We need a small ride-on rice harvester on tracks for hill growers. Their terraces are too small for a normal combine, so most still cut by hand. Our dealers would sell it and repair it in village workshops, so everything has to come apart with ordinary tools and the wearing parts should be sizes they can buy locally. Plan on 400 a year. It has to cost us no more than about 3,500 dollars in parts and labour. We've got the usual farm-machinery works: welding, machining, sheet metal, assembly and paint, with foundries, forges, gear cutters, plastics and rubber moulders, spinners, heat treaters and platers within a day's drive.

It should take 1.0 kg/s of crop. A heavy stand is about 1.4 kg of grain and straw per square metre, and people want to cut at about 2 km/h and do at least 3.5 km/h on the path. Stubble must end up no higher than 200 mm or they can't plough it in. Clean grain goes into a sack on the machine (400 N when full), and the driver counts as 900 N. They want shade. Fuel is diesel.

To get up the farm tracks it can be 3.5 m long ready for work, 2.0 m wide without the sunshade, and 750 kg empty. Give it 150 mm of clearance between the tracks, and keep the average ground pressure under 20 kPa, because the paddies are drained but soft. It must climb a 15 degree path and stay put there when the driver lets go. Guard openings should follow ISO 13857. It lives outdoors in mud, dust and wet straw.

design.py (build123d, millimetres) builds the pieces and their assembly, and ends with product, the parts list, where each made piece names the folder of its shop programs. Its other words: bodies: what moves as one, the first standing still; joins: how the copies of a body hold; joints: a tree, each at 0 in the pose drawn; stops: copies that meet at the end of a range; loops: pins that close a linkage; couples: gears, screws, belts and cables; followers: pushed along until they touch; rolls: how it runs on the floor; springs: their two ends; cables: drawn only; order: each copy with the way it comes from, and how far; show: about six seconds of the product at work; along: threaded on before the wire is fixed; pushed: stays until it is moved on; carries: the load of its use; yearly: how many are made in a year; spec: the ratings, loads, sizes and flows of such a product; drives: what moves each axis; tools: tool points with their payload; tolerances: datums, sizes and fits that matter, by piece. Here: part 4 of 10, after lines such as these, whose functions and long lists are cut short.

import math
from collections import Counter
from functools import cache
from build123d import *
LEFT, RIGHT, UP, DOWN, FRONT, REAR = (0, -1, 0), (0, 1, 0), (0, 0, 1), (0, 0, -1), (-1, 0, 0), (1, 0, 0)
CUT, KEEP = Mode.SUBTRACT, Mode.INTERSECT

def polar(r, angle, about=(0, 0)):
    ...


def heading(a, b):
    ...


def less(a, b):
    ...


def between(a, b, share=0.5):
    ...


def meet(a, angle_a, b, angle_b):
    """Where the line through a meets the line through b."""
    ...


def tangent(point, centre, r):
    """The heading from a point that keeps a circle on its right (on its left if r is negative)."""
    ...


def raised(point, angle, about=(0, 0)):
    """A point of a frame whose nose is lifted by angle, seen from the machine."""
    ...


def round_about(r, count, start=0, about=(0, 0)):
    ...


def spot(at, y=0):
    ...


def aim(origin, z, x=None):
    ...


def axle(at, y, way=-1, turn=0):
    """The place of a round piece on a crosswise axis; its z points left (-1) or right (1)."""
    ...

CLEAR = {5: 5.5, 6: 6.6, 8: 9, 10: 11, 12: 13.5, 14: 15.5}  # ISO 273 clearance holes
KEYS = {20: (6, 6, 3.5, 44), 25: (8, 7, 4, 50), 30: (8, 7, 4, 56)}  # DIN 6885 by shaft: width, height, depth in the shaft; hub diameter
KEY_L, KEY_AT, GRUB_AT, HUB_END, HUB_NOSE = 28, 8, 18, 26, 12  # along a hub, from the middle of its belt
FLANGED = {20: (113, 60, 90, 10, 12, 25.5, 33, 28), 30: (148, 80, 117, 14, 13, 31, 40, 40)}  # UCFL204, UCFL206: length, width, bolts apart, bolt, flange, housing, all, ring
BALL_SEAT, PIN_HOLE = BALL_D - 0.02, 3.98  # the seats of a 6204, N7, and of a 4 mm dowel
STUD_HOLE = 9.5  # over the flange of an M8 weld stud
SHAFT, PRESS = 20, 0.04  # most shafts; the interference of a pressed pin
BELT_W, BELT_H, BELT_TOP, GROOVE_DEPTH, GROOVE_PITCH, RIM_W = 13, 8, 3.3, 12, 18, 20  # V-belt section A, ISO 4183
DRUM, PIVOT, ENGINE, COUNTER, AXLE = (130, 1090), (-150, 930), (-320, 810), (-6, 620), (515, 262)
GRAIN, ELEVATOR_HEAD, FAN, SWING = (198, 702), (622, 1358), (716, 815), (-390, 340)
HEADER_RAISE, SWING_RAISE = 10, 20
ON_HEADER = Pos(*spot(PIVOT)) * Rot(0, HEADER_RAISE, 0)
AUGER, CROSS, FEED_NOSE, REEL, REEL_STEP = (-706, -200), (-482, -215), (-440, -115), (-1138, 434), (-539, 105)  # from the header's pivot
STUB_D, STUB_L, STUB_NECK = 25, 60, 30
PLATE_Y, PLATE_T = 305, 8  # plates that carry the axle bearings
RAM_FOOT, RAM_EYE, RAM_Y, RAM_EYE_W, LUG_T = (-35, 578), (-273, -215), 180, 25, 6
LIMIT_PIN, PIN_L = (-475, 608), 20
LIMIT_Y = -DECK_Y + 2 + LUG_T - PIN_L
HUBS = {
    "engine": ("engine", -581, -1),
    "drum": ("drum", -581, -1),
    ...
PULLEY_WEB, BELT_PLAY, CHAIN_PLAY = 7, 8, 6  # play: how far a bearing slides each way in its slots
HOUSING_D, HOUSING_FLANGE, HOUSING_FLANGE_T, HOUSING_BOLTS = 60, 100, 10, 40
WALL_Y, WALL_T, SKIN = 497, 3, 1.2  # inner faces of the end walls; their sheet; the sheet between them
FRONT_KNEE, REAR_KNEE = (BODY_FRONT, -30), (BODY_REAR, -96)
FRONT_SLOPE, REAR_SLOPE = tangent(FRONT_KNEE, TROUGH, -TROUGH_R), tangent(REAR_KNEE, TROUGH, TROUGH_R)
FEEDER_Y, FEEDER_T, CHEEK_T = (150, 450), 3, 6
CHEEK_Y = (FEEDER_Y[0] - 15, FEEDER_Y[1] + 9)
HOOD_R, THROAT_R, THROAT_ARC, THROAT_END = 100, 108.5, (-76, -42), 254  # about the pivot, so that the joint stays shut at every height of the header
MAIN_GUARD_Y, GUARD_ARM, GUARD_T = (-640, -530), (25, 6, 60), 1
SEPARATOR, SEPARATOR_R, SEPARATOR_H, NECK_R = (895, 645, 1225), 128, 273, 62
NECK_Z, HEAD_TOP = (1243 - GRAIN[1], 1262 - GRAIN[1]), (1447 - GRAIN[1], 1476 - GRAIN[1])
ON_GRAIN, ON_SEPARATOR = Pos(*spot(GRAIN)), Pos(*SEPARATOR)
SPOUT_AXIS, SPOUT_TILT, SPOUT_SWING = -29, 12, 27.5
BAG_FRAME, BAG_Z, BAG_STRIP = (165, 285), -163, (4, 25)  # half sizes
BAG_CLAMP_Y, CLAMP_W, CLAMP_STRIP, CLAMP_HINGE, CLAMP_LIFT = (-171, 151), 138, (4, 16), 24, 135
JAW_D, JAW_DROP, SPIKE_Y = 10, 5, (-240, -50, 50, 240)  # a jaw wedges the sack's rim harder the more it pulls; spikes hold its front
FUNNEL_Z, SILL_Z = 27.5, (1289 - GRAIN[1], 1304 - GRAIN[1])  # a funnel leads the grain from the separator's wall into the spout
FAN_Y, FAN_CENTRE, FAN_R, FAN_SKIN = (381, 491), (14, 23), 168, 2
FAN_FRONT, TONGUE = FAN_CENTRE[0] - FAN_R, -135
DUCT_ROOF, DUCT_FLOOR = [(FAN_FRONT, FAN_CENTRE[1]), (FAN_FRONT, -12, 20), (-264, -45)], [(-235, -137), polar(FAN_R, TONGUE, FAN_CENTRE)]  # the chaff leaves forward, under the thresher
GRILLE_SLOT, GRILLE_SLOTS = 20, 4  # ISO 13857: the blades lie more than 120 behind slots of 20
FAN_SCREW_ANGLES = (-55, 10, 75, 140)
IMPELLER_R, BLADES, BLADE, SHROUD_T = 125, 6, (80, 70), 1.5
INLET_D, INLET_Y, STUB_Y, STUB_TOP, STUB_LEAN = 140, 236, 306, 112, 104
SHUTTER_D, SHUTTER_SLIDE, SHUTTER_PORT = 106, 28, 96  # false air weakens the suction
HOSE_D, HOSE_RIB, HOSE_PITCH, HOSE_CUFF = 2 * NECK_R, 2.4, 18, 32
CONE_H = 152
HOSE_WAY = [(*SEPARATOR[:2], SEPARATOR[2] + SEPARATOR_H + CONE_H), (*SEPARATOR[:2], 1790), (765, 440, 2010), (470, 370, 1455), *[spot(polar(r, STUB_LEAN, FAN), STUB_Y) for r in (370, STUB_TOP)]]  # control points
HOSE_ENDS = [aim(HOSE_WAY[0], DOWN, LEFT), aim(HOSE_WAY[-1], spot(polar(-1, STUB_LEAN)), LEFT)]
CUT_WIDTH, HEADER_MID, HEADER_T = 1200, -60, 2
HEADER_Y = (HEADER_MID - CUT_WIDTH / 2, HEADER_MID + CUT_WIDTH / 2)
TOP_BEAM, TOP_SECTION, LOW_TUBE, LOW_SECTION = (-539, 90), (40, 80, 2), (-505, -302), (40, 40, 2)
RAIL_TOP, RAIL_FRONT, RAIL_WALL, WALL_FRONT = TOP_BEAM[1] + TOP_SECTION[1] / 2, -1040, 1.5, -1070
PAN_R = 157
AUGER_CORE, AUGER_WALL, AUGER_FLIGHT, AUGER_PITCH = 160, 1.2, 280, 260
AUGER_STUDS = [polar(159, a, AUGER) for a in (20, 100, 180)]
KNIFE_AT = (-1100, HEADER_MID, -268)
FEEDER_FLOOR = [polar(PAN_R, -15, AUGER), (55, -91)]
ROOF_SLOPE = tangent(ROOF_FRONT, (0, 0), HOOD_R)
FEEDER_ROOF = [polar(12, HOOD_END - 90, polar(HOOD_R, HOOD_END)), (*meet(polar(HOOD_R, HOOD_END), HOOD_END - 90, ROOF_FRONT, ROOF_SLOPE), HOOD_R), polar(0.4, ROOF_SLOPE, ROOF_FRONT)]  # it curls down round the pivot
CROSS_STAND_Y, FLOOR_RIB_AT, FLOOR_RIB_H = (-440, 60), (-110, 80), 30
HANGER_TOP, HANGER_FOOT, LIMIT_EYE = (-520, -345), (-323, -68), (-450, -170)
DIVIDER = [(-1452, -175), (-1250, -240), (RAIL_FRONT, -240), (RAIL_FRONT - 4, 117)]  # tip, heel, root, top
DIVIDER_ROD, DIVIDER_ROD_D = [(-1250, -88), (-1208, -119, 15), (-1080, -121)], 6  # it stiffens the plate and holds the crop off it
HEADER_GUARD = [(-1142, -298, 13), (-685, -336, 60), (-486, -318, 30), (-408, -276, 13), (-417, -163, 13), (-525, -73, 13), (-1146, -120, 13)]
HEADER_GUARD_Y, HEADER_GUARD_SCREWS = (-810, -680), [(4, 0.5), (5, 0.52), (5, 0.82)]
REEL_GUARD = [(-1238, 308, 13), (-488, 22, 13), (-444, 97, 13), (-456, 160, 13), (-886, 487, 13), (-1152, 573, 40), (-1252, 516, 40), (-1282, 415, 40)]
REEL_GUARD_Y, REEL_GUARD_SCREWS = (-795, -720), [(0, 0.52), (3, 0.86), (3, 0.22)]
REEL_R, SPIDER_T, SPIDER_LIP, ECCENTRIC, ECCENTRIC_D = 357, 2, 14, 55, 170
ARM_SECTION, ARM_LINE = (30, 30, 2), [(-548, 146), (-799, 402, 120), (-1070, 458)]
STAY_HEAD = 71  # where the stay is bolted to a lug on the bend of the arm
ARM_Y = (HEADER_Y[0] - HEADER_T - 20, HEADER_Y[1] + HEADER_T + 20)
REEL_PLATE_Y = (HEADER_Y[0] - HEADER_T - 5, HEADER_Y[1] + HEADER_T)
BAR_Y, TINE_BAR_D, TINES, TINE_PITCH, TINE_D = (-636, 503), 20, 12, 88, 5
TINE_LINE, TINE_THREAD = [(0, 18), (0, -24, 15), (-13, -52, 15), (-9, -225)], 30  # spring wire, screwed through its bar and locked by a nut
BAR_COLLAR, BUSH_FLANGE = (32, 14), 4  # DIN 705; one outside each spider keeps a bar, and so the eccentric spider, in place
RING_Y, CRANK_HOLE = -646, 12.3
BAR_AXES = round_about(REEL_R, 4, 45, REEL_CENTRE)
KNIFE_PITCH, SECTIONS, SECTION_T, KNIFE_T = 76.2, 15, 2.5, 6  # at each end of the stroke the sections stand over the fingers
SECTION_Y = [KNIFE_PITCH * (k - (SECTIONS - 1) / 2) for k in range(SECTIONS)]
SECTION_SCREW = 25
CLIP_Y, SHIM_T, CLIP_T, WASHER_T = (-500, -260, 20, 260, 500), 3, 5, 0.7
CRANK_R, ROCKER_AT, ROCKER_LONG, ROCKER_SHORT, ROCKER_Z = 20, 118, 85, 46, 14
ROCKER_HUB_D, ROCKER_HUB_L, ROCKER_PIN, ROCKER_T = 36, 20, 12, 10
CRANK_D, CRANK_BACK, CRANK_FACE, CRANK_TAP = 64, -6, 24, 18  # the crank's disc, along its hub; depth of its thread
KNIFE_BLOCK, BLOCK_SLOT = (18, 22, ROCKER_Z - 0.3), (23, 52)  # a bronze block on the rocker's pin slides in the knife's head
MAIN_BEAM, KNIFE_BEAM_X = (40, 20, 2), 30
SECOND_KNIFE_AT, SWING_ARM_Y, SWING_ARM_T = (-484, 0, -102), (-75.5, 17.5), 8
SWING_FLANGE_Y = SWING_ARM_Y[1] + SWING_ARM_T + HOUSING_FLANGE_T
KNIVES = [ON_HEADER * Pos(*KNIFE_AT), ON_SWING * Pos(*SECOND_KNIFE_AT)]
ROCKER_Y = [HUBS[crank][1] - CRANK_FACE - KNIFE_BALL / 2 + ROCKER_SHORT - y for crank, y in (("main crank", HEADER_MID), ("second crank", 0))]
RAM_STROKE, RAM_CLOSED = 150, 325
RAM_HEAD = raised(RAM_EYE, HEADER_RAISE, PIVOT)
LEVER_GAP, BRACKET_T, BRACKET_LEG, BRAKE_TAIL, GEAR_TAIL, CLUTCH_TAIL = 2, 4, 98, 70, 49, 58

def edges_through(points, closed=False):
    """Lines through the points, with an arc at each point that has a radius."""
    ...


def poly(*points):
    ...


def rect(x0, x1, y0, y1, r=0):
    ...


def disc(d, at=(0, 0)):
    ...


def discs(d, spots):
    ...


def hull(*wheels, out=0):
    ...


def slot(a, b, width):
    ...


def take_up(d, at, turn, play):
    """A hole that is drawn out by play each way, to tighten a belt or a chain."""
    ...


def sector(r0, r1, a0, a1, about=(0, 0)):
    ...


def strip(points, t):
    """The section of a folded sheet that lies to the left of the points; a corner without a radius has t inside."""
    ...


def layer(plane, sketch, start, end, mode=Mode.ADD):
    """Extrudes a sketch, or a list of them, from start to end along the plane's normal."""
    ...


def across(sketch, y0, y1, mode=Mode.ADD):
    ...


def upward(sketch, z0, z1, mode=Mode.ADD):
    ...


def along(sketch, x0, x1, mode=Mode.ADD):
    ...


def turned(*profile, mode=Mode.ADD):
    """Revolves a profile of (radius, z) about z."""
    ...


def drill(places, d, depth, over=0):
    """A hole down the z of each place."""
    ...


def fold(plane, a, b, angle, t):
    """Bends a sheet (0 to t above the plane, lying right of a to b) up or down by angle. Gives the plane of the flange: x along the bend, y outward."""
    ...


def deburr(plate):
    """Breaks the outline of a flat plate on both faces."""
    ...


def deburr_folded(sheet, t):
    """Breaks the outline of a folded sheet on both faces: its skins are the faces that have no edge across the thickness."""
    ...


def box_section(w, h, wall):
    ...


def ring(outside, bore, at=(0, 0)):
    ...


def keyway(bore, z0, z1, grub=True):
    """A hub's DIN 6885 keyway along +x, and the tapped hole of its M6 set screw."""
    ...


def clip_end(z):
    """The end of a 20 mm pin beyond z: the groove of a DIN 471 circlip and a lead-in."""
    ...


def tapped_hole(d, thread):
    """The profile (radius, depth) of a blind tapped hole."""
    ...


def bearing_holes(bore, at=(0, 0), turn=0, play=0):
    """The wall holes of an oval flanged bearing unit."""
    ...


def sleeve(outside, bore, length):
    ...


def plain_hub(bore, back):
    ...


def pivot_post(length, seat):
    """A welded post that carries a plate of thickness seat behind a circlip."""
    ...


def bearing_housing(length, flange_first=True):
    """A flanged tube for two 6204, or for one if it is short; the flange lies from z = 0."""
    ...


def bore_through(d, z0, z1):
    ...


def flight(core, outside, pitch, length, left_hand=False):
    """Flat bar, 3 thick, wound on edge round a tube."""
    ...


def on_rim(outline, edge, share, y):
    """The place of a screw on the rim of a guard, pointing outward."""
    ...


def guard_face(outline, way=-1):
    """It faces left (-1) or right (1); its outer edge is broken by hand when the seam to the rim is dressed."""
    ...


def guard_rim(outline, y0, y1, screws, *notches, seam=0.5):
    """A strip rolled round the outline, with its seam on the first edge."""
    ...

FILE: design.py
def make_separator_body():
    mouth = math.degrees(math.asin(53 / SEPARATOR_R))
    with BuildPart() as body:
        upward(sector(SEPARATOR_R - SKIN, SEPARATOR_R, 90.1, 449.9), 0, SEPARATOR_H)
        upward(sector(SEPARATOR_R - 5, SEPARATOR_R + 5, 180 - mouth - 0.2, 180 + mouth + 0.2), GRAIN[1] + SILL_Z[0] - SEPARATOR[2], GRAIN[1] + HEAD_TOP[0] - SEPARATOR[2] - 2, CUT)
    return body.part


def spun(mandrel):
    """A shell of revolution; the mandrel's points (r, z) run along its inside with z rising."""
    with BuildPart() as shell:
        revolve(Plane.XZ * strip(mandrel[::-1], SKIN), Axis.Z)
    return shell.part


def cone_line():
    return [(NECK_R - SKIN - 4, SKIN), (NECK_R - SKIN, SKIN, 3), (NECK_R - SKIN, 38, 6), (SEPARATOR_R - SKIN, CONE_H - 12, 8), (SEPARATOR_R - SKIN, CONE_H)]


def skirt_line():
    return [(113, SKIN), (116, SKIN, 2.5), (116, 22, 5), (SEPARATOR_R - SKIN, 36, 5), (SEPARATOR_R - SKIN, 42)]


def spout_line():
    return [(70, -149), (74, -149, 3), (104, -14, 30), (104, 12)]


def funnel_line():
    wall = SEPARATOR_R - 2 * SKIN - 0.1
    return [(77, SKIN), (80, SKIN, 3), (wall, 31, 3), (wall, 36)]


def bowl_line():
    return [(4.5, 0), (26, 0, 35), (63, 30, 45), (73, 75)]


def make_separator_cone():
    return spun(cone_line())


def make_separator_funnel():
    return spun(funnel_line())


def make_separator_skirt():
    with BuildPart() as skirt:
        add(spun(skirt_line()))
        along(disc(10.3, (0, SPOUT_AXIS + skirt_line()[-1][1])), -SEPARATOR_R, SEPARATOR_R, CUT)
    return skirt.part


def make_diverter_spout():
    with BuildPart() as spout:
        add(spun(spout_line()))
        along(disc(10), -SEPARATOR_R, SEPARATOR_R, CUT)
    return spout.part


@cache
def make_diverter_collar():
    with BuildPart() as collar:
        upward(ring(20, 10), 0, 10)
        along(disc(6, (0, 5)), 0, 10, CUT)
    return collar.part


def diverter_collars():
    """Each is set to squeeze its rubber washer against the skirt, which holds the spout over the bag."""
    return [ON_SEPARATOR * aim((way * (skirt_line()[1][0] + SKIN + 2.4), 0, SPOUT_AXIS), (way, 0, 0), DOWN) for way in (-1, 1)]


def diverter_line():
    return [(-132, 0), (165, 0, 15), (178, 60)]


def make_diverter_rod():
    with BuildPart() as rod:
        sweep(Plane((*diverter_line()[0], 0), RIGHT, REAR) * disc(10), Wire(edges_through(diverter_line())))
    return rod.part


def make_baffle_bowl():
    return spun(bowl_line())


def make_baffle_bar():
    with BuildPart() as bar:
        upward(disc(2 * (SEPARATOR_R - SKIN)) & rect(-SEPARATOR_R, SEPARATOR_R, -12, 12), 0, 4)
        upward(disc(CLEAR[8]), 0, 4, CUT)
    return bar.part


def threaded_rod(d, length):
    with BuildPart() as rod:
        upward(disc(d), -length, 0)
    return rod.part


def make_air_regulator():
    return sleeve(84, CLEAR[8], SKIN)


def bag_line():
    x, y = BAG_FRAME
    return [(-x, -0.3), (-x, -y, 10), (x, -y, 10), (x, y, 10), (-x, y, 10), (-x, 0.3)]


def flat_bar(line, t, height):
    with BuildPart() as bar:
        sweep(Plane((*line[0], 0), (*polar(1, heading(*line[:2]) + 90), 0), (*polar(1, heading(*line[:2])), 0)) * rect(-t / 2, t / 2, -height / 2, height / 2), Wire(edges_through(line)))
    return bar.part


def make_bag_frame():
    return flat_bar(bag_line(), *BAG_STRIP)


def strap_line(half):
    near, far = SEPARATOR_R + BAG_STRIP[0] / 2, half - BAG_STRIP[0]
    return [(near, 62), (near, 25, 10), (far, BAG_Z + 20, 10), (far, BAG_Z - 12)]


@cache
def make_side_strap():
    return flat_bar(strap_line(BAG_FRAME[1]), *BAG_STRIP)


@cache
def make_end_strap():
    line = strap_line(BAG_FRAME[0])
    way = heading(*line[1:3])
    with BuildPart() as strap:
        add(flat_bar(line, *BAG_STRIP))
        drill([aim((*meet(line[1], way, (0, SPOUT_AXIS), 0), 0), (*polar(1, way + 90), 0))], 14, 4, 4)  # the diverter's rod
    return strap.part


def clamp_line():
    half = CLAMP_W / 2
    return [(JAW_D / 2, -half), (38, -half, 8), (58, 27 - half, 8), (58, half - 27, 8), (38, half, 8), (JAW_D / 2, half)]


def bag_clamps():
    """On the rear face of the frame."""
    return [ON_SEPARATOR * Pos(BAG_FRAME[0] + BAG_STRIP[0] / 2, y, BAG_Z) for y in BAG_CLAMP_Y]


def clamp_hinges():
    """On the outer face of each lug, z outward."""
    return [clamp * axle((CLAMP_HINGE, 0), way * (CLAMP_W / 2 + CLAMP_STRIP[0] / 2 + 0.5 + BRACKET_T), way) for clamp in bag_clamps() for way in (-1, 1)]


@cache
def make_bag_hook():
    """The bow of a sack's clamp: its handle's weight shuts it."""
    with BuildPart() as bow:
        add(flat_bar(clamp_line(), *CLAMP_STRIP))
        across(disc(CLEAR[6], (CLAMP_HINGE, 0)), -CLAMP_W, CLAMP_W, CUT)
    return bow.part


@cache
def make_clamp_jaw():
    return sleeve(JAW_D, 0, CLAMP_W - CLAMP_STRIP[0])


@cache
def make_clamp_lug():
    with BuildPart() as lug:
        upward(poly((-CLAMP_HINGE, -10), (10, -10, 9), (10, 10, 9), (-CLAMP_HINGE, 10)), -BRACKET_T, 0)
        upward(disc(CLEAR[6]), -BRACKET_T, 0, CUT)
    return lug.part


@cache
def make_sack_spike():
    with BuildPart() as spike:
        turned((0, 0), (3, 0), (3, 10), (0.8, 16), (0, 16))
    return spike.part


@cache
def make_handle_stem():
    return sleeve(10, 0, 70)


def bag_handles():
    return [clamp * aim((clamp_line()[2][0] + CLAMP_STRIP[0] / 2, 0, 0), REAR) for clamp in bag_clamps()]


def grip(stem, *profile):
    """A moulded grip, pushed 35 onto a stem that ends at z = 0."""
    r = stem / 2 - 0.2
    with BuildPart() as part:
        turned((r, -35), *profile, (0, profile[-1][1]), (0, 0), (r, 0))
    return part.part


@cache
def make_small_grip():
    return grip(10, (9, -35), (13, 35, 6), (5, 35))


# ---- Fan and hose


def fan_lugs():
    """Each screw's place, and the way from it to the wall."""
    way = heading(*DUCT_FLOOR) - 90
    return [(polar(FAN_R - FAN_SKIN - 12.3, a, FAN_CENTRE), a) for a in FAN_SCREW_ANGLES] + [(polar(-FAN_SKIN - 12, way, between(*DUCT_FLOOR, 0.2)), way)]


def fan_screws():
    return [at for at, _ in fan_lugs()]


def fan_plate(holes):
    with BuildPart() as plate:
        across([disc(2 * FAN_R, FAN_CENTRE), poly(*DUCT_ROOF, *DUCT_FLOOR, FAN_CENTRE)], 0, FAN_SKIN)
        across(holes, 0, FAN_SKIN, CUT)
    return plate.part


def make_fan_back():
    return fan_plate([disc(34), *discs(CLEAR[8], round_about(HOUSING_BOLTS, 3))])


def make_fan_front():
    return fan_plate([disc(INLET_D - 4), *discs(CLEAR[6], fan_screws())])


def make_fan_scroll():
    with BuildPart() as scroll:
        across([sector(FAN_R - FAN_SKIN, FAN_R, TONGUE, 180, FAN_CENTRE), strip(DUCT_ROOF, FAN_SKIN)], FAN_Y[0] + FAN_SKIN, FAN_Y[1] - FAN_SKIN)
    return scroll.part


def make_fan_grille():
    """The duct's floor, folded up into a slotted end."""
    top, knee = DUCT_ROOF[-1], DUCT_FLOOR[0]
    way, pitch = heading(top, knee), GRILLE_SLOT + 4
    with BuildPart() as grille:
        across(strip([polar(FAN_SKIN + 0.1, way, top), knee, polar(-0.1, heading(*DUCT_FLOOR), DUCT_FLOOR[1])], FAN_SKIN), FAN_Y[0] + FAN_SKIN, FAN_Y[1] - FAN_SKIN)
        slots = [Pos(0, pitch * (k - (GRILLE_SLOTS - 1) / 2)) * rect(7, math.dist(top, knee) - 12, -GRILLE_SLOT / 2, GRILLE_SLOT / 2, 3) for k in range(GRILLE_SLOTS)]
        layer(Plane(spot(top, sum(FAN_Y) / 2), spot(polar(1, way)), spot(polar(1, way + 90))), slots, -1, FAN_SKIN + 1, CUT)
    return grille.part


def make_fan_bracket():
    knee = less(REAR_KNEE, less(FAN, DRUM))
    window = [(*polar(30, REAR_SLOPE + 90, polar(down, REAR_SLOPE, knee)), 12) for down in (42, 190)]
    with BuildPart() as bracket:
        across(poly(polar(10, REAR_SLOPE, knee), polar(230, REAR_SLOPE, knee), (62, -68, 50), (62, 55, 50)), 0, LUG_T)
        across([take_up(d, at, heading(DRUM, FAN), BELT_PLAY) for d, at in [(34, (0, 0)), *[(CLEAR[8], bolt) for bolt in round_about(HOUSING_BOLTS, 3)]]], 0, LUG_T, CUT)
        across(poly(*window, (-90, -12, 12), (-90, 62, 12)), 0, LUG_T, CUT)
    return bracket.part


def make_fan_bearing_housing():
    return bearing_housing(HUBS["fan"][1] - HUB_NOSE - WALL_Y)


def make_inlet_drum():
    with BuildPart() as drum:
        upward(ring(INLET_D, INLET_D - 4), 0, FAN_Y[0] - INLET_Y)
        along(disc(HOSE_D + 0.3, (0, STUB_Y - INLET_Y)), 0, INLET_D, CUT)
    return drum.part


def make_inlet_end():
    with BuildPart() as end:
        upward([ring(INLET_D, SHUTTER_PORT), rect(-10, 10, -SHUTTER_PORT / 2 - 2, SHUTTER_PORT / 2 + 2)], 0, 2)
        upward(disc(CLEAR[8], (0, SHUTTER_SLIDE / 2)), 0, 2, CUT)
    return end.part


def make_inlet_lid():
    """It slides up under its wing screw."""
    with BuildPart() as lid:
        upward(disc(SHUTTER_D), 0, 2)
        upward(slot((0, -SHUTTER_SLIDE / 2), (0, SHUTTER_SLIDE / 2), 8.5), 0, 2, CUT)
    return lid.part


def make_hose_stub():
    return sleeve(HOSE_D, HOSE_D - 4, STUB_TOP - 28)


def make_impeller_disc():
    return sleeve(2 * IMPELLER_R, KEYS[SHAFT][3] + 0.3, 3)


@cache
def make_impeller_blade():
    with BuildPart() as blade:
        across(poly((IMPELLER_R - BLADE[0], 0), (IMPELLER_R, 0), (IMPELLER_R, BLADE[1], 5), (IMPELLER_R - BLADE[0] + 25, BLADE[1], 10)), -1, 1)
    return blade.part


def make_impeller_shroud():
    """It ties the blades' free edges."""
    return sleeve(2 * IMPELLER_R - 8, INLET_D, SHROUD_T)


@cache
def make_hub():
    return plain_hub(SHAFT, 6)


def make_hose():
    with BuildLine() as way:
        Bezier(*HOSE_WAY)
        for end in HOSE_ENDS:
            Line(end.position, (end * Pos(0, 0, HOSE_CUFF)).position)
    line = way.wire()
    count = 2 * round(line.length / HOSE_PITCH)
    planes, side = [], Vector(REAR)
    for k in range(count + 1):
        ahead = line % (k / count)
        side = (side - ahead * side.dot(ahead)).normalized()
        planes.append(Plane(line @ (k / count), side, ahead))
    outside = [plane * Wire.make_circle(HOSE_D / 2 + 3 + HOSE_RIB * (k % 2) * (4 < k < count - 4)) for k, plane in enumerate(planes)]
    inside = [plane * Wire.make_circle(HOSE_D / 2) for plane in planes[::2]]
    walls = [face for rings in (outside, inside) for face in Solid.make_loft(rings, True).faces() if face.geom_type != GeomType.PLANE]
    with BuildPart() as hose:
        add(Solid(Shell(walls + [Face(outside[k], [inside[k]]) for k in (0, -1)])))
    return hose.part


@cache
def make_hose_clamp():
    with BuildPart() as clamp:
        upward(ring(HOSE_D + 8, HOSE_D + 6), 0, 14)
        upward(rect(HOSE_D / 2 + 3.5, HOSE_D / 2 + 14, -12, 12, 2), 1, 13)
    return clamp.part


# ---- Header and feeder


def header_wall(holes):
    knife_rear, knife_z = KNIFE_AT[0] + 55, KNIFE_AT[2]
    front, rear, low = *(KNIFE_AT[0] + KNIFE_BEAM_X + way * MAIN_BEAM[0] / 2 for way in (-1, 1)), knife_z - KNIFE_T - MAIN_BEAM[1]
    toe = [(rear, knife_z - KNIFE_T), (rear, low), (front, low), (front, low - 18, 10)]  # the knife's beam lies in it
    with BuildPart() as wall:
        across(poly((RAIL_FRONT, RAIL_TOP - 30), (WALL_FRONT, RAIL_TOP - 60), (WALL_FRONT, knife_z + 26), (knife_rear + 6, knife_z + 26), (knife_rear + 6, knife_z - KNIFE_T), *toe, (-715, -378, 170), (-470, -330, 20), (-418, -262, 20), (-418, -160, 20), (-519, -55, 30), (-519, RAIL_TOP - 30)), 0, HEADER_T)
        across([*holes, *discs(CLEAR[8], divider_bolts())], 0, HEADER_T, CUT)
        deburr(wall)
    return wall.part


def make_left_header_wall():
    return header_wall([*bearing_holes(SHAFT, AUGER), *bearing_holes(SHAFT, CROSS, 90)])


def make_right_header_wall():
    return header_wall([disc(AUGER_FLIGHT + 10, AUGER)])


def make_auger_plate():
    with BuildPart() as plate:
        across(disc(344, AUGER), 0, 3)
        across([*bearing_holes(SHAFT, AUGER), *discs(STUD_HOLE, AUGER_STUDS)], 0, 3, CUT)
        deburr(plate)
    return plate.part


def make_header_pan():
    lip, back = (KNIFE_AT[0] + 55, KNIFE_AT[2] - 3), AUGER[0] + PAN_R
    with BuildPart() as pan:
        across(strip([lip, (*meet(lip, tangent(lip, AUGER, -PAN_R), (back, 0), 90), PAN_R), (back, TOP_BEAM[1] - TOP_SECTION[1] / 2)], SKIN), *HEADER_Y)
        across(poly(AUGER, polar(200, -15, AUGER), (back + 40, 0), (AUGER[0], 0)), *FEEDER_Y, CUT)  # the way into the feeder
    return pan.part


def make_top_beam():
    with BuildPart() as beam:
        across(box_section(*TOP_SECTION), *HEADER_Y)
    return beam.part


@cache
def make_side_rail():
    with BuildPart() as rail:
        along(box_section(*TOP_SECTION[:2], RAIL_WALL), RAIL_FRONT, TOP_BEAM[0] + TOP_SECTION[0] / 2)
    return rail.part


def make_side_ledge():
    with BuildPart() as ledge:
        upward(poly((WALL_FRONT + 35, 0), (WALL_FRONT + 35, -24, 6), (-700, -24, 6), (-700, 0)), 0, 3)
    return ledge.part


def make_ledge_post():
    return sleeve(16, 0, 105)


def make_low_tube():
    with BuildPart() as tube:
        across(box_section(*LOW_SECTION), *HEADER_Y)
    return tube.part


def feeder_side():
    back, rear = AUGER[0] + PAN_R, TOP_BEAM[0] + TOP_SECTION[0] / 2
    low = TOP_BEAM[1] - TOP_SECTION[1] / 2
    tube_top = LOW_TUBE[1] + LOW_SECTION[1] / 2
    return poly((back - 20, low), (back - 20, -230), (LOW_TUBE[0] - 16, tube_top), (LOW_TUBE[0] + 16, tube_top), (-380, -208), FEEDER_FLOOR[1], polar(HOOD_R + 1, ROOF_SLOPE + 90), (-400, 45), (rear, low + 60), (rear, low))


@cache
def make_feeder_side():
    with BuildPart() as side:
        across([feeder_side(), disc(2 * HOOD_R + 2), sector(50, math.hypot(*FEEDER_FLOOR[1]), heading((0, 0), FEEDER_FLOOR[1]), 15)], 0, FEEDER_T)
        across([disc(2 * PAN_R, AUGER), rect(AUGER[0], AUGER[0] + PAN_R, AUGER[1], 60), disc(HOUSING_D + 1), *bearing_holes(SHAFT, FEED_NOSE, 14, CHAIN_PLAY)], 0, FEEDER_T, CUT)
    return side.part


def make_feeder_floor():
    with BuildPart() as floor:
        across(strip([polar(0.8, heading(*FEEDER_FLOOR), FEEDER_FLOOR[0]), FEEDER_FLOOR[1]], 2), *FEEDER_Y)
    return floor.part


def make_feeder_roof():
    with BuildPart() as roof:
        across(strip(FEEDER_ROOF, SKIN), *FEEDER_Y)
    return roof.part

@cache
def make_pivot_ring():
    with BuildPart() as part:
        turned((45, 0), (45, 5), (HOUSING_D / 2 + 0.6, 5), (HOUSING_D / 2 + 0.1, 4.5), (HOUSING_D / 2 + 0.1, 0))
    return part.part


@cache
def make_trunnion():
    return bearing_housing(HOUSING_FLANGE_T + FEEDER_Y[0] - CHEEK_Y[0])


def trunnions():
    return [axle(PIVOT, CHEEK_Y[0] - HOUSING_FLANGE_T, 1, 90), axle(PIVOT, CHEEK_Y[1] + CHEEK_T + HOUSING_FLANGE_T, -1, 90)]


@cache
def make_cross_stand():
    x, low = LOW_TUBE[0] - CROSS[0], LOW_TUBE[1] + LOW_SECTION[1] / 2 - CROSS[1]
    with BuildPart() as stand:
        across(poly((x - 16, low), (x + 20, low), (x + 20, low - 30), (36, low + 5, 10), (36, 64, 15), (-34, 64, 15)), 0, LUG_T)
        across(bearing_holes(SHAFT, turn=90), 0, LUG_T, CUT)
    return stand.part


def under_floor(run, down=0):
    """A point of the feeder's floor, run behind the ram's eye, or one below it."""
    way = heading(*FEEDER_FLOOR)
    return polar(down, way - 90, meet(less(FEEDER_FLOOR[0], RAM_EYE), way, (run, 0), 90))


@cache
def make_header_ram_lug():
    front, rear = FLOOR_RIB_AT
    with BuildPart() as lug:
        across(poly(under_floor(front), under_floor(front, FLOOR_RIB_H - 6), (-20, -28, 24), (22, -26, 20), under_floor(rear, FLOOR_RIB_H - 6), under_floor(rear)), 0, LUG_T)
        across(disc(SHAFT + 0.3), 0, LUG_T, CUT)
    return lug.part


@cache
def make_floor_rib():
    """It takes the ram's push from the lugs to the feeder's sides."""
    with BuildPart() as rib:
        along(poly((FEEDER_Y[0], 0), (FEEDER_Y[0], -FLOOR_RIB_H), (FEEDER_Y[0] + 110, -FLOOR_RIB_H, 40), (FEEDER_Y[1], -12), (FEEDER_Y[1], 0)), 0, LUG_T)
    return rib.part


def make_hanger_lug():
    x, top = LOW_TUBE[0] - HANGER_TOP[0], LOW_TUBE[1] - LOW_SECTION[1] / 2 - HANGER_TOP[1]
    with BuildPart() as lug:
        across(poly((x + 20, top), (x - 38, top), (-23, -22, 18), (24, -22, 18)), 0, LUG_T)
        across(disc(STUB_D + 0.2), 0, LUG_T, CUT)
    return lug.part


def make_limit_eye():
    x, z = LOW_TUBE[0] + LOW_SECTION[0] / 2 - LIMIT_EYE[0], LOW_TUBE[1] - LIMIT_EYE[1]
    with BuildPart() as eye:
        across(poly((x, z + 16), (x, z - 16), (22, z + 40, 30), (22, 22, 20), (-22, 22, 20), (-22, -15, 10), (-8, -35, 10), (-8, z + 45, 15)), 0, LUG_T)
        across(disc(STUB_D + 0.2), 0, LUG_T, CUT)
    return eye.part


def make_limit_link():
    with BuildPart() as link:
        upward(slot((-85, 0), (302, 0), 40), 0, LUG_T)
        upward([disc(SHAFT + 0.3), slot((-85, 0), (-32, 0), 20), slot((70, 0), (302, 0), SHAFT + 0.5)], 0, LUG_T, CUT)
    return link.part


def divider(way):
    """An upright plate, folded outward into a hood and a skirt; way is the side of the machine."""
    tip, heel, root, top = DIVIDER
    nose, length = between(tip, top, 0.03), 0.97 * math.dist(tip, top)
    with BuildPart() as plate:
        across(poly(nose, (nose[0] + 6, nose[1] - 14), heel, root, top), 0, SKIN)
        hood = fold(Plane.XZ.offset(-SKIN), nose, top, 95, SKIN)
        layer(hood, poly((0, 0), (length, 0), (length - 16, 62), (0, 10)), 0, SKIN)
        skirt = fold(hood, (0, 10), (length - 16, 62), 45, SKIN)
        layer(skirt, poly((0, 0), (math.dist((0, 10), (length - 16, 62)), 0), (length - 70, 105), (10, 14)), 0, SKIN)
        across(discs(CLEAR[8], divider_bolts()), -1, SKIN, CUT)
        if way > 0:
            mirror(about=Plane.XZ, mode=Mode.REPLACE)
    return plate.part


def divider_bolts():
    return [(WALL_FRONT + 15, z) for z in (-190, 10)]


def make_left_divider():
    return divider(-1)


def make_right_divider():
    return divider(1)


@cache
def make_divider_rod():
    start = (*polar(1, heading(*DIVIDER_ROD[:2])), 0)
    with BuildPart() as rod:
        sweep(Plane((*DIVIDER_ROD[0], 0), UP, start) * disc(DIVIDER_ROD_D), Wire(edges_through(DIVIDER_ROD)))
    return rod.part


def make_header_auger_tube():
    return sleeve(AUGER_CORE, AUGER_CORE - 2 * AUGER_WALL, CUT_WIDTH - 10)


@cache
def make_header_auger_disc():
    return sleeve(AUGER_CORE - 2 * AUGER_WALL - 0.2, SHAFT + 0.2, 3)


def make_header_flight():
    return flight(AUGER_CORE, AUGER_FLIGHT, AUGER_PITCH, 3 * AUGER_PITCH)


def make_return_flight():
    return flight(AUGER_CORE, AUGER_FLIGHT, AUGER_CORE, AUGER_CORE / 2, True)


@cache
def make_auger_paddle():
    r0, r1 = AUGER_CORE / 2, AUGER_FLIGHT / 2
    with BuildPart() as paddle:  # fixed teeth, where larger headers have retracting fingers
        across(poly((r0, 0), *[p for z in range(0, 270, 90) for p in ((r0 + 25, z + 10, 4), (r1, z + 35, 4), (r1, z + 55, 4), (r0 + 25, z + 80, 4))], (r0, 270)), -1.5, 1.5)
    return paddle.part


def header_guard_screws():
    return [on_rim(HEADER_GUARD, edge, share, HEADER_Y[0] - HEADER_T - 48) for edge, share in HEADER_GUARD_SCREWS]


def reel_guard_screws():
    return [on_rim(REEL_GUARD, edge, share, ARM_Y[0] - ARM_SECTION[0] / 2 - 4 - 48) for edge, share in REEL_GUARD_SCREWS]


def make_header_guard_face():
    return guard_face(HEADER_GUARD)


def make_header_guard_rim():
    return guard_rim(HEADER_GUARD, HEADER_GUARD_Y[0] + GUARD_T, HEADER_GUARD_Y[1], header_guard_screws(), (on_rim(HEADER_GUARD, 5, 0.18, HEADER_GUARD_Y[1]), 194, 88), (on_rim(HEADER_GUARD, 6, 0.79, HEADER_GUARD_Y[1]), 30, 24))


def make_reel_guard_face():
    return guard_face(REEL_GUARD)


def make_reel_guard_rim():
    return guard_rim(REEL_GUARD, REEL_GUARD_Y[0] + GUARD_T, REEL_GUARD_Y[1], reel_guard_screws(), (on_rim(REEL_GUARD, 0, 0.875, REEL_GUARD_Y[1]), 165, 36))


def make_reel_guard_carrier():
    spots = [(place.position.X, place.position.Z) for place in (screw * Pos(0, 0, -17) for screw in reel_guard_screws())]
    with BuildPart() as carrier:
        across([slot(spots[0], spots[1], 34), slot(spots[1], spots[2], 34)], 0, 4)
    return carrier.part


def make_step_axle():
    length = ARM_Y[0] - TOP_SECTION[0] / 2 - HUBS["auger out"][1] - RIM_W / 2
    with BuildPart() as stub:
        turned((0, -length), (13, -length), (14, 1 - length), (14, 0), (SHAFT / 2, 0), *clip_end(2 * RIM_W))
    return stub.part


# ---- Reel


@cache
def make_reel_arm():
    start = (*polar(1, heading(*ARM_LINE[:2])), 0)
    with BuildPart() as arm:
        sweep(Plane((*ARM_LINE[0], 0), UP, start) * box_section(*ARM_SECTION), Wire(edges_through(ARM_LINE)))
    return arm.part


@cache
def make_arm_foot():
    x = ARM_LINE[0][0]
    with BuildPart() as foot:
        across(poly((x + 26, RAIL_TOP), (x + 12, RAIL_TOP + 30), (x - 92, RAIL_TOP + 132, 8), (x - 112, RAIL_TOP + 112, 8), (x - 92, RAIL_TOP)), 0, 5)
        across(poly((x - 30, RAIL_TOP + 14, 4), (x - 80, RAIL_TOP + 66, 4), (x - 70, RAIL_TOP + 14, 4)), 0, 5, CUT)
    return foot.part


def stay_head():
    first, second, r = heading(*ARM_LINE[:2]), heading(*ARM_LINE[1:]), ARM_LINE[1][2]
    centre = polar(r / math.cos(math.radians(second - first) / 2), (first + second) / 2 + 90, ARM_LINE[1])
    return polar(r + ARM_SECTION[1] / 2 + 12, STAY_HEAD, centre)


def stay_bolts():
    """On the face of each stay that lies against its arm, z inward."""
    return [ON_HEADER * axle(stay_head(), y - way * ARM_SECTION[0] / 2, -way, STAY_HEAD + 180) for y, way in zip(ARM_Y, (-1, 1))]


@cache
def make_arm_stay():
    x, z = stay_head()
    with BuildPart() as stay:
        across(poly((-852, RAIL_TOP), (-828, RAIL_TOP), (x + 13, z + 12, 10), (x - 11, z + 12, 10)), 0, 5)
        across(disc(CLEAR[6], (x, z)), 0, 5, CUT)
    return stay.part


@cache
def make_reel_plate():
    with BuildPart() as plate:
        across(poly((-70, -48, 25), (60, -48, 30), (150, -5, 8), (150, 18, 8), (60, 48, 10), (-70, 30, 15)), 0, 5)
        across([slot((0, 0), polar(70, 90 + HEADER_RAISE), 24 + 2 * BELT_PLAY), *bearing_holes(SHAFT, turn=HEADER_RAISE, play=BELT_PLAY)[1:]], 0, 5, CUT)  # the reel is lowered in with its shaft
    return plate.part


def spider(centre, tip):
    """Four tapered arms about z, with lips folded toward +z."""
    root, end = 95, REEL_R - 30
    with BuildPart() as star:
        arm = [(70, -40), (root, -34), (end, -17), (REEL_R + 21, -21, 19), (REEL_R + 21, 21, 19), (end, 17), (root, 34), (70, 40)]
        upward(poly(*[(*raised(p[:2], -turn), *p[2:]) for turn in range(45, 360, 90) for p in arm]), 0, SPIDER_T)
        for turn in range(45, 360, 90):
            for a, b in (((end, -17), (root, -34)), ((root, 34), (end, 17))):
                edge = Plane((*raised(a, -turn), 0), (*polar(1, heading(a, b) + turn), 0), UP)
                length = math.dist(a, b) - 8
                layer(edge, [rect(x, x + 3, -2.5, 1) for x in (1, length + 4)], 0, SPIDER_T, CUT)  # bend reliefs
                layer(fold(edge, (4, 0), (length + 4, 0), 90, SPIDER_T), rect(0, length, 0, SPIDER_LIP - 2 * SPIDER_T), 0, SPIDER_T)
        upward([disc(centre), *discs(tip, round_about(REEL_R, 4, 45))], 0, SPIDER_T, CUT)
    return star.part


def reel_spider_blank():
    return spider(KEYS[SHAFT][3] + 0.3, 26)


@cache
def make_reel_spider():
    """Its cut edges are broken by hand: it is too large to tumble, and its lips keep it off the router's table."""
    with BuildPart() as star:
        add(reel_spider_blank())
        deburr_folded(star, SPIDER_T)
    return star.part


def make_eccentric_spider():
    with BuildPart() as star:
        upward([disc(ECCENTRIC_D + 44), *[hull((*polar(70, a), 30), (*polar(REEL_R, a), 17)) for a in range(45, 360, 90)]], 0, 3)
        upward([disc(ECCENTRIC_D + 0.6), *discs(CRANK_HOLE, round_about(REEL_R, 4, 45))], 0, 3, CUT)
        deburr(star)
    return star.part


def make_eccentric_disc():
    r, seat = ECCENTRIC_D / 2, RING_Y - 3.3 - REEL_PLATE_Y[0] - 5
    with BuildPart() as part:
        turned((0, 0), (r + 8, 0), (r + 8, seat), (r, seat), (r, seat + 8), (r - 1, seat + 9), (0, seat + 9))
        upward([disc(25, (0, -ECCENTRIC)), *discs(CLEAR[10], [(way * FLANGED[SHAFT][2] / 2, -ECCENTRIC) for way in (-1, 1)])], 0, seat + 9, CUT)
    return part.part


def make_reel_tube():
    return sleeve(34, 31, HUBS["right spider"][1] - HUBS["left spider"][1] - 12)


@cache
def make_reel_tube_disc():
    return sleeve(30.8, SHAFT + 0.4, 3)


@cache
def make_bar_bush():
    with BuildPart() as bush:
        turned((10.15, -BUSH_FLANGE), (17, -BUSH_FLANGE), (17, 0), (13.04, 0), (13.04, 15), (12.5, 16), (10.15, 16))
    return bush.part


def tine_y():
    return [HEADER_MID + TINE_PITCH * (k - (TINES - 1) / 2) for k in range(TINES)]


@cache
def make_tine_bar():
    with BuildPart() as bar:
        across(ring(TINE_BAR_D, TINE_BAR_D - 4), *BAR_Y)
        upward(discs(TINE_D, [(0, y) for y in tine_y()]), -TINE_BAR_D, TINE_BAR_D, CUT)
        along(disc(PIN_HOLE, (BAR_Y[0] + 7, 0)), -TINE_BAR_D, TINE_BAR_D, CUT)
    return bar.part


@cache
def make_bar_collar():
    with BuildPart() as collar:
        upward(ring(BAR_COLLAR[0], TINE_BAR_D), 0, BAR_COLLAR[1])
        along(disc(6, (0, BAR_COLLAR[1] / 2)), 0, BAR_COLLAR[0], CUT)
    return collar.part


def bar_collars():
    return [axle(at, y + way * (1.3 + BUSH_FLANGE), way) for at in BAR_AXES for _, y, way in (HUBS["left spider"], HUBS["right spider"])]


@cache
def make_tine():
    with BuildPart() as tine:
        sweep(Plane((*TINE_LINE[0], 0), REAR, LEFT) * disc(TINE_D), Wire(edges_through(TINE_LINE)))
    return tine.part


@cache
def make_bar_crank():
    with BuildPart() as crank:
        across(hull((0, 0, 17), (0, -ECCENTRIC, 13)), 0, PLATE_T)
        across([disc(TINE_BAR_D + 0.1), disc(12.2, (0, -ECCENTRIC))], 0, PLATE_T, CUT)
        along(disc(PIN_HOLE, (PLATE_T / 2, 0)), -18, 18, CUT)
    return crank.part


@cache
def make_crank_pin():
    shoulder = BAR_Y[0] + 3 - RING_Y - 0.3
    with BuildPart() as pin:
        turned((0, -PLATE_T), (6, -PLATE_T), (6, 0), (9, 0), (9, shoulder), (6, shoulder), (6, shoulder + 3.8), (4.5, shoulder + 3.8), (4.5, shoulder + 4.95), (6, shoulder + 4.95), (6, shoulder + 7.5), (5.5, shoulder + 8), (0, shoulder + 8))
    return pin.part


@cache
def e_clip():
    with BuildPart() as clip:
        upward(ring(18.5, 9) - rect(0, 10, -3.8, 3.8), 0, 1.1)
    return clip.part


# ---- Knives


def guard_bolts():
    return [(-27, KNIFE_PITCH * (4 * k - 6 + way)) for k in range(4) for way in (-1, 1)]


def cutter_bar(y0, y1, rocker_y):
    with BuildPart() as bar:
        upward([rect(-40, 55, y0, y1), rect(40, ROCKER_AT + 24, rocker_y - 26, rocker_y + 26, 12)], -KNIFE_T, 0)
        upward([disc(STUB_D + 0.2, (ROCKER_AT, rocker_y)), *discs(CLEAR[6], guard_bolts()), *discs(6, [(42, y) for y in CLIP_Y])], -KNIFE_T, 0, CUT)
        deburr(bar)
    return bar.part


def make_main_cutter_bar():
    return cutter_bar(ROCKER_Y[0] - 45, CUT_WIDTH / 2 + 20, ROCKER_Y[0])


def make_main_knife_beam():
    with BuildPart() as beam:
        across(box_section(*MAIN_BEAM), ROCKER_Y[0] - 45, CUT_WIDTH / 2 + 20)
    return beam.part


def make_rocker_gusset():
    root = KNIFE_BEAM_X + MAIN_BEAM[0] / 2
    with BuildPart() as gusset:
        across(poly((root, 0), (root, -MAIN_BEAM[1]), (ROCKER_AT, -MAIN_BEAM[1], 30), (ROCKER_AT + 22, -6), (ROCKER_AT + 22, 0)), -LUG_T / 2, LUG_T / 2)
    return gusset.part


def make_second_cutter_bar():
    return cutter_bar(-CUT_WIDTH / 2 - 20, CUT_WIDTH / 2 + 20, ROCKER_Y[1])


@cache
def make_knife_guard():
    fingers = [p for k in range(4) for y in [KNIFE_PITCH * (k - 1.5)] for p in ((-40, y + 19, 6), (-80, y + 13, 20), (-125, y, 2), (-80, y - 13, 20), (-40, y - 19, 6))[::-1]]
    half = 2 * KNIFE_PITCH - 0.5
    with BuildPart() as guard:
        upward(poly((-10.3, -half), (-40, -half), *fingers, (-40, half), (-10.3, half)), 0, KNIFE_T)
        upward(discs(6, [(-27, -KNIFE_PITCH), (-27, KNIFE_PITCH)]), 0, KNIFE_T, CUT)
    return guard.part


def knife_back(rocker_y):
    half = KNIFE_BLOCK[1] / 2 + 0.1
    with BuildPart() as back:
        upward([rect(-10, 10, min(SECTION_Y[0] - 38, rocker_y - 22), SECTION_Y[-1] + 38), rect(0, BLOCK_SLOT[1] + 10, rocker_y - 22, rocker_y + 22, 6)], 0, KNIFE_T)
        upward([rect(*BLOCK_SLOT, rocker_y - half, rocker_y + half), *discs(5, [(0, y + way * SECTION_SCREW) for y in SECTION_Y for way in (-1, 1)])], 0, KNIFE_T, CUT)
    return back.part


@cache
def make_knife_block():
    with BuildPart() as block:
        Box(*KNIFE_BLOCK, align=(Align.CENTER, Align.CENTER, Align.MIN))
        upward(disc(ROCKER_PIN + 0.06), 0, KNIFE_BLOCK[2], CUT)
    return block.part


def make_main_knife_back():
    return knife_back(ROCKER_Y[0])


def make_second_knife_back():
    return knife_back(ROCKER_Y[1])


def section_edges():
    half = KNIFE_PITCH / 2 - 0.2
    return [[(-14, half), (-66, 7)], [(-66, -7), (-14, -half)]]


@cache
def make_knife_section():
    (a, b), (c, d) = section_edges()
    with BuildPart() as section:
        upward(poly((22, a[1]), a, b, c, d, (22, d[1])), 0, SECTION_T)
        upward(discs(CLEAR[5], [(0, -SECTION_SCREW), (0, SECTION_SCREW)]), 0, SECTION_T, CUT)
        for start, end in section_edges():
            bevel = Plane((*start, 0), (*polar(1, heading(start, end) + 90), 0), (*polar(1, heading(start, end)), 0))
            layer(bevel, poly((0, 0), polar(9, 22), (0, 4.5)), -12, math.dist(start, end) + 12, CUT)
    return section.part


def clip_plate(x0, t):
    with BuildPart() as plate:
        upward(rect(x0, 55, -25, 25, 3), 0, t)
        upward(disc(CLEAR[6], (42, 0)), 0, t, CUT)
    return plate.part


@cache
def make_wear_plate():
    return clip_plate(10.3, KNIFE_T)


@cache
def make_clip_shim():
    return clip_plate(23, SHIM_T)


@cache
def make_hold_down_clip():
    return clip_plate(7, CLIP_T)


@cache
def make_rocker():
    with BuildPart() as rocker:
        upward([hull((0, 0, 26), (-ROCKER_LONG, 0, 13)), hull((0, 0, 26), (0, -ROCKER_SHORT, 14))], 0, ROCKER_T)
        upward([disc(ROCKER_HUB_D + 0.2), disc(ROCKER_PIN - PRESS, (-ROCKER_LONG, 0)), disc(12, (0, -ROCKER_SHORT))], 0, ROCKER_T, CUT)
    return rocker.part


def rockers():
    return [knife * Pos(ROCKER_AT, y, ROCKER_Z) for knife, y in zip(KNIVES, ROCKER_Y)]


@cache
def make_rocker_hub():
    with BuildPart() as part:
        upward(disc(ROCKER_HUB_D), 0, ROCKER_HUB_L)
        bore_through(26, 0, ROCKER_HUB_L)
    return part.part


@cache
def make_rocker_post():
    return pivot_post(PIN_L, ROCKER_HUB_L)


@cache
def make_knife_crank():
    r = CRANK_D / 2
    with BuildPart() as crank:
        turned((0, -HUB_NOSE), (14.2, -HUB_NOSE), (14.2, -10), (15.5, -10), (15.5, CRANK_BACK), (r, CRANK_BACK), (r, CRANK_FACE - 1), (r - 1, CRANK_FACE), (0, CRANK_FACE))
        bore_through(SHAFT, -HUB_NOSE, CRANK_FACE)
        keyway(SHAFT, -HUB_NOSE, CRANK_FACE)
        along(disc(6, (0, GRUB_AT)), 10, r + 1, CUT)
        hole = Plane.XZ * poly(*[(radius, CRANK_FACE - depth) for radius, depth in tapped_hole(12, CRANK_TAP)])
        revolve(Pos(-CRANK_R, 0) * hole, Axis((-CRANK_R, 0, 0), UP), mode=CUT)
    return crank.part


@cache
def make_swing_arm():
    x, z = SECOND_KNIFE_AT[0], SECOND_KNIFE_AT[2] - KNIFE_T
    with BuildPart() as arm:
        across([poly((x + 50, z), (x + 50, z - 30), (x + 170, z - 12, 80), (0, -48), (0, 46), (x + 150, z + 66, 15), (x + 150, z, 6)), disc(HOUSING_FLANGE + 2)], 0, SWING_ARM_T)
        across([disc(HOUSING_D + 0.2), *discs(8, round_about(HOUSING_BOLTS, 3, 90)), disc(STUB_D + 0.2, HANGER_FOOT), hull((-95, -14, 20), (-260, -62, 16))], 0, SWING_ARM_T, CUT)
    return arm.part


def make_knife_beam():
    with BuildPart() as beam:
        across(box_section(40, 30, 2), -CUT_WIDTH / 2 - 20, CUT_WIDTH / 2 + 20)
    return beam.part


def make_swing_housing():
    return bearing_housing(SWING_FLANGE_Y - HUBS["second crank"][1] - HUB_NOSE)


def hanger_ends():
    return raised(HANGER_TOP, HEADER_RAISE, PIVOT), raised(HANGER_FOOT, SWING_RAISE, SWING)


def make_hanger_link():
    length = math.dist(*hanger_ends())
    with BuildPart() as link:
        upward(slot((0, 0), (length, 0), 38), 0, LUG_T)
        upward(discs(SHAFT + 0.3, [(0, 0), (length, 0)]), 0, LUG_T, CUT)
    return link.part


def header_pins():
    """The hanger's top and foot, and the limit link."""
    y = SWING_ARM_Y[1] + LUG_T - PIN_L
    return [*[axle(at, y) for at in hanger_ends()], ON_HEADER * axle(LIMIT_EYE, LIMIT_Y)]


def make_ram_barrel():
    with BuildPart() as barrel:
        upward(disc(50), 24, RAM_CLOSED - 36)
        across([disc(40), rect(-16, 16, 0, 26)], -RAM_EYE_W / 2, RAM_EYE_W / 2)
        along(discs(21, [(0, 46), (0, 224)]), 0, 35)  # G1/2 ports
        across(disc(SHAFT + 0.2), -20, 20, CUT)
        upward(disc(40), 42, 224, CUT)
        upward(disc(25.1), 200, RAM_CLOSED, CUT)
    return barrel.part


def make_ram_rod():
    with BuildPart() as rod:
        upward(disc(39.9), 42 - RAM_CLOSED, 74 - RAM_CLOSED)
        upward(disc(25), 42 - RAM_CLOSED, -22)
        across([disc(40), rect(-16, 16, -24, 0)], -RAM_EYE_W / 2, RAM_EYE_W / 2)
        across(disc(SHAFT + 0.2), -20, 20, CUT)
    return rod.part


@cache
def make_ram_pin():
    grip_l, seat = RAM_EYE_W + 1 + 2 * LUG_T + 0.5, (SHAFT + 0.3 + PRESS) / 2  # it is driven into the first lug
    with BuildPart() as pin:
        turned((0, -5), (13, -5), (14, -4), (14, 0), (seat, 0), (seat, LUG_T - 1), (SHAFT / 2, LUG_T), *clip_end(grip_l))
    return pin.part


def ram_place(at):
    return aim(spot(at, RAM_Y), spot(less(RAM_HEAD, RAM_FOOT)), spot(polar(1, heading(RAM_FOOT, RAM_HEAD) - 90)))


def ram_pins():
    return [axle(at, RAM_Y + RAM_EYE_W / 2 + 0.5 + LUG_T) for at in (RAM_FOOT, RAM_HEAD)]
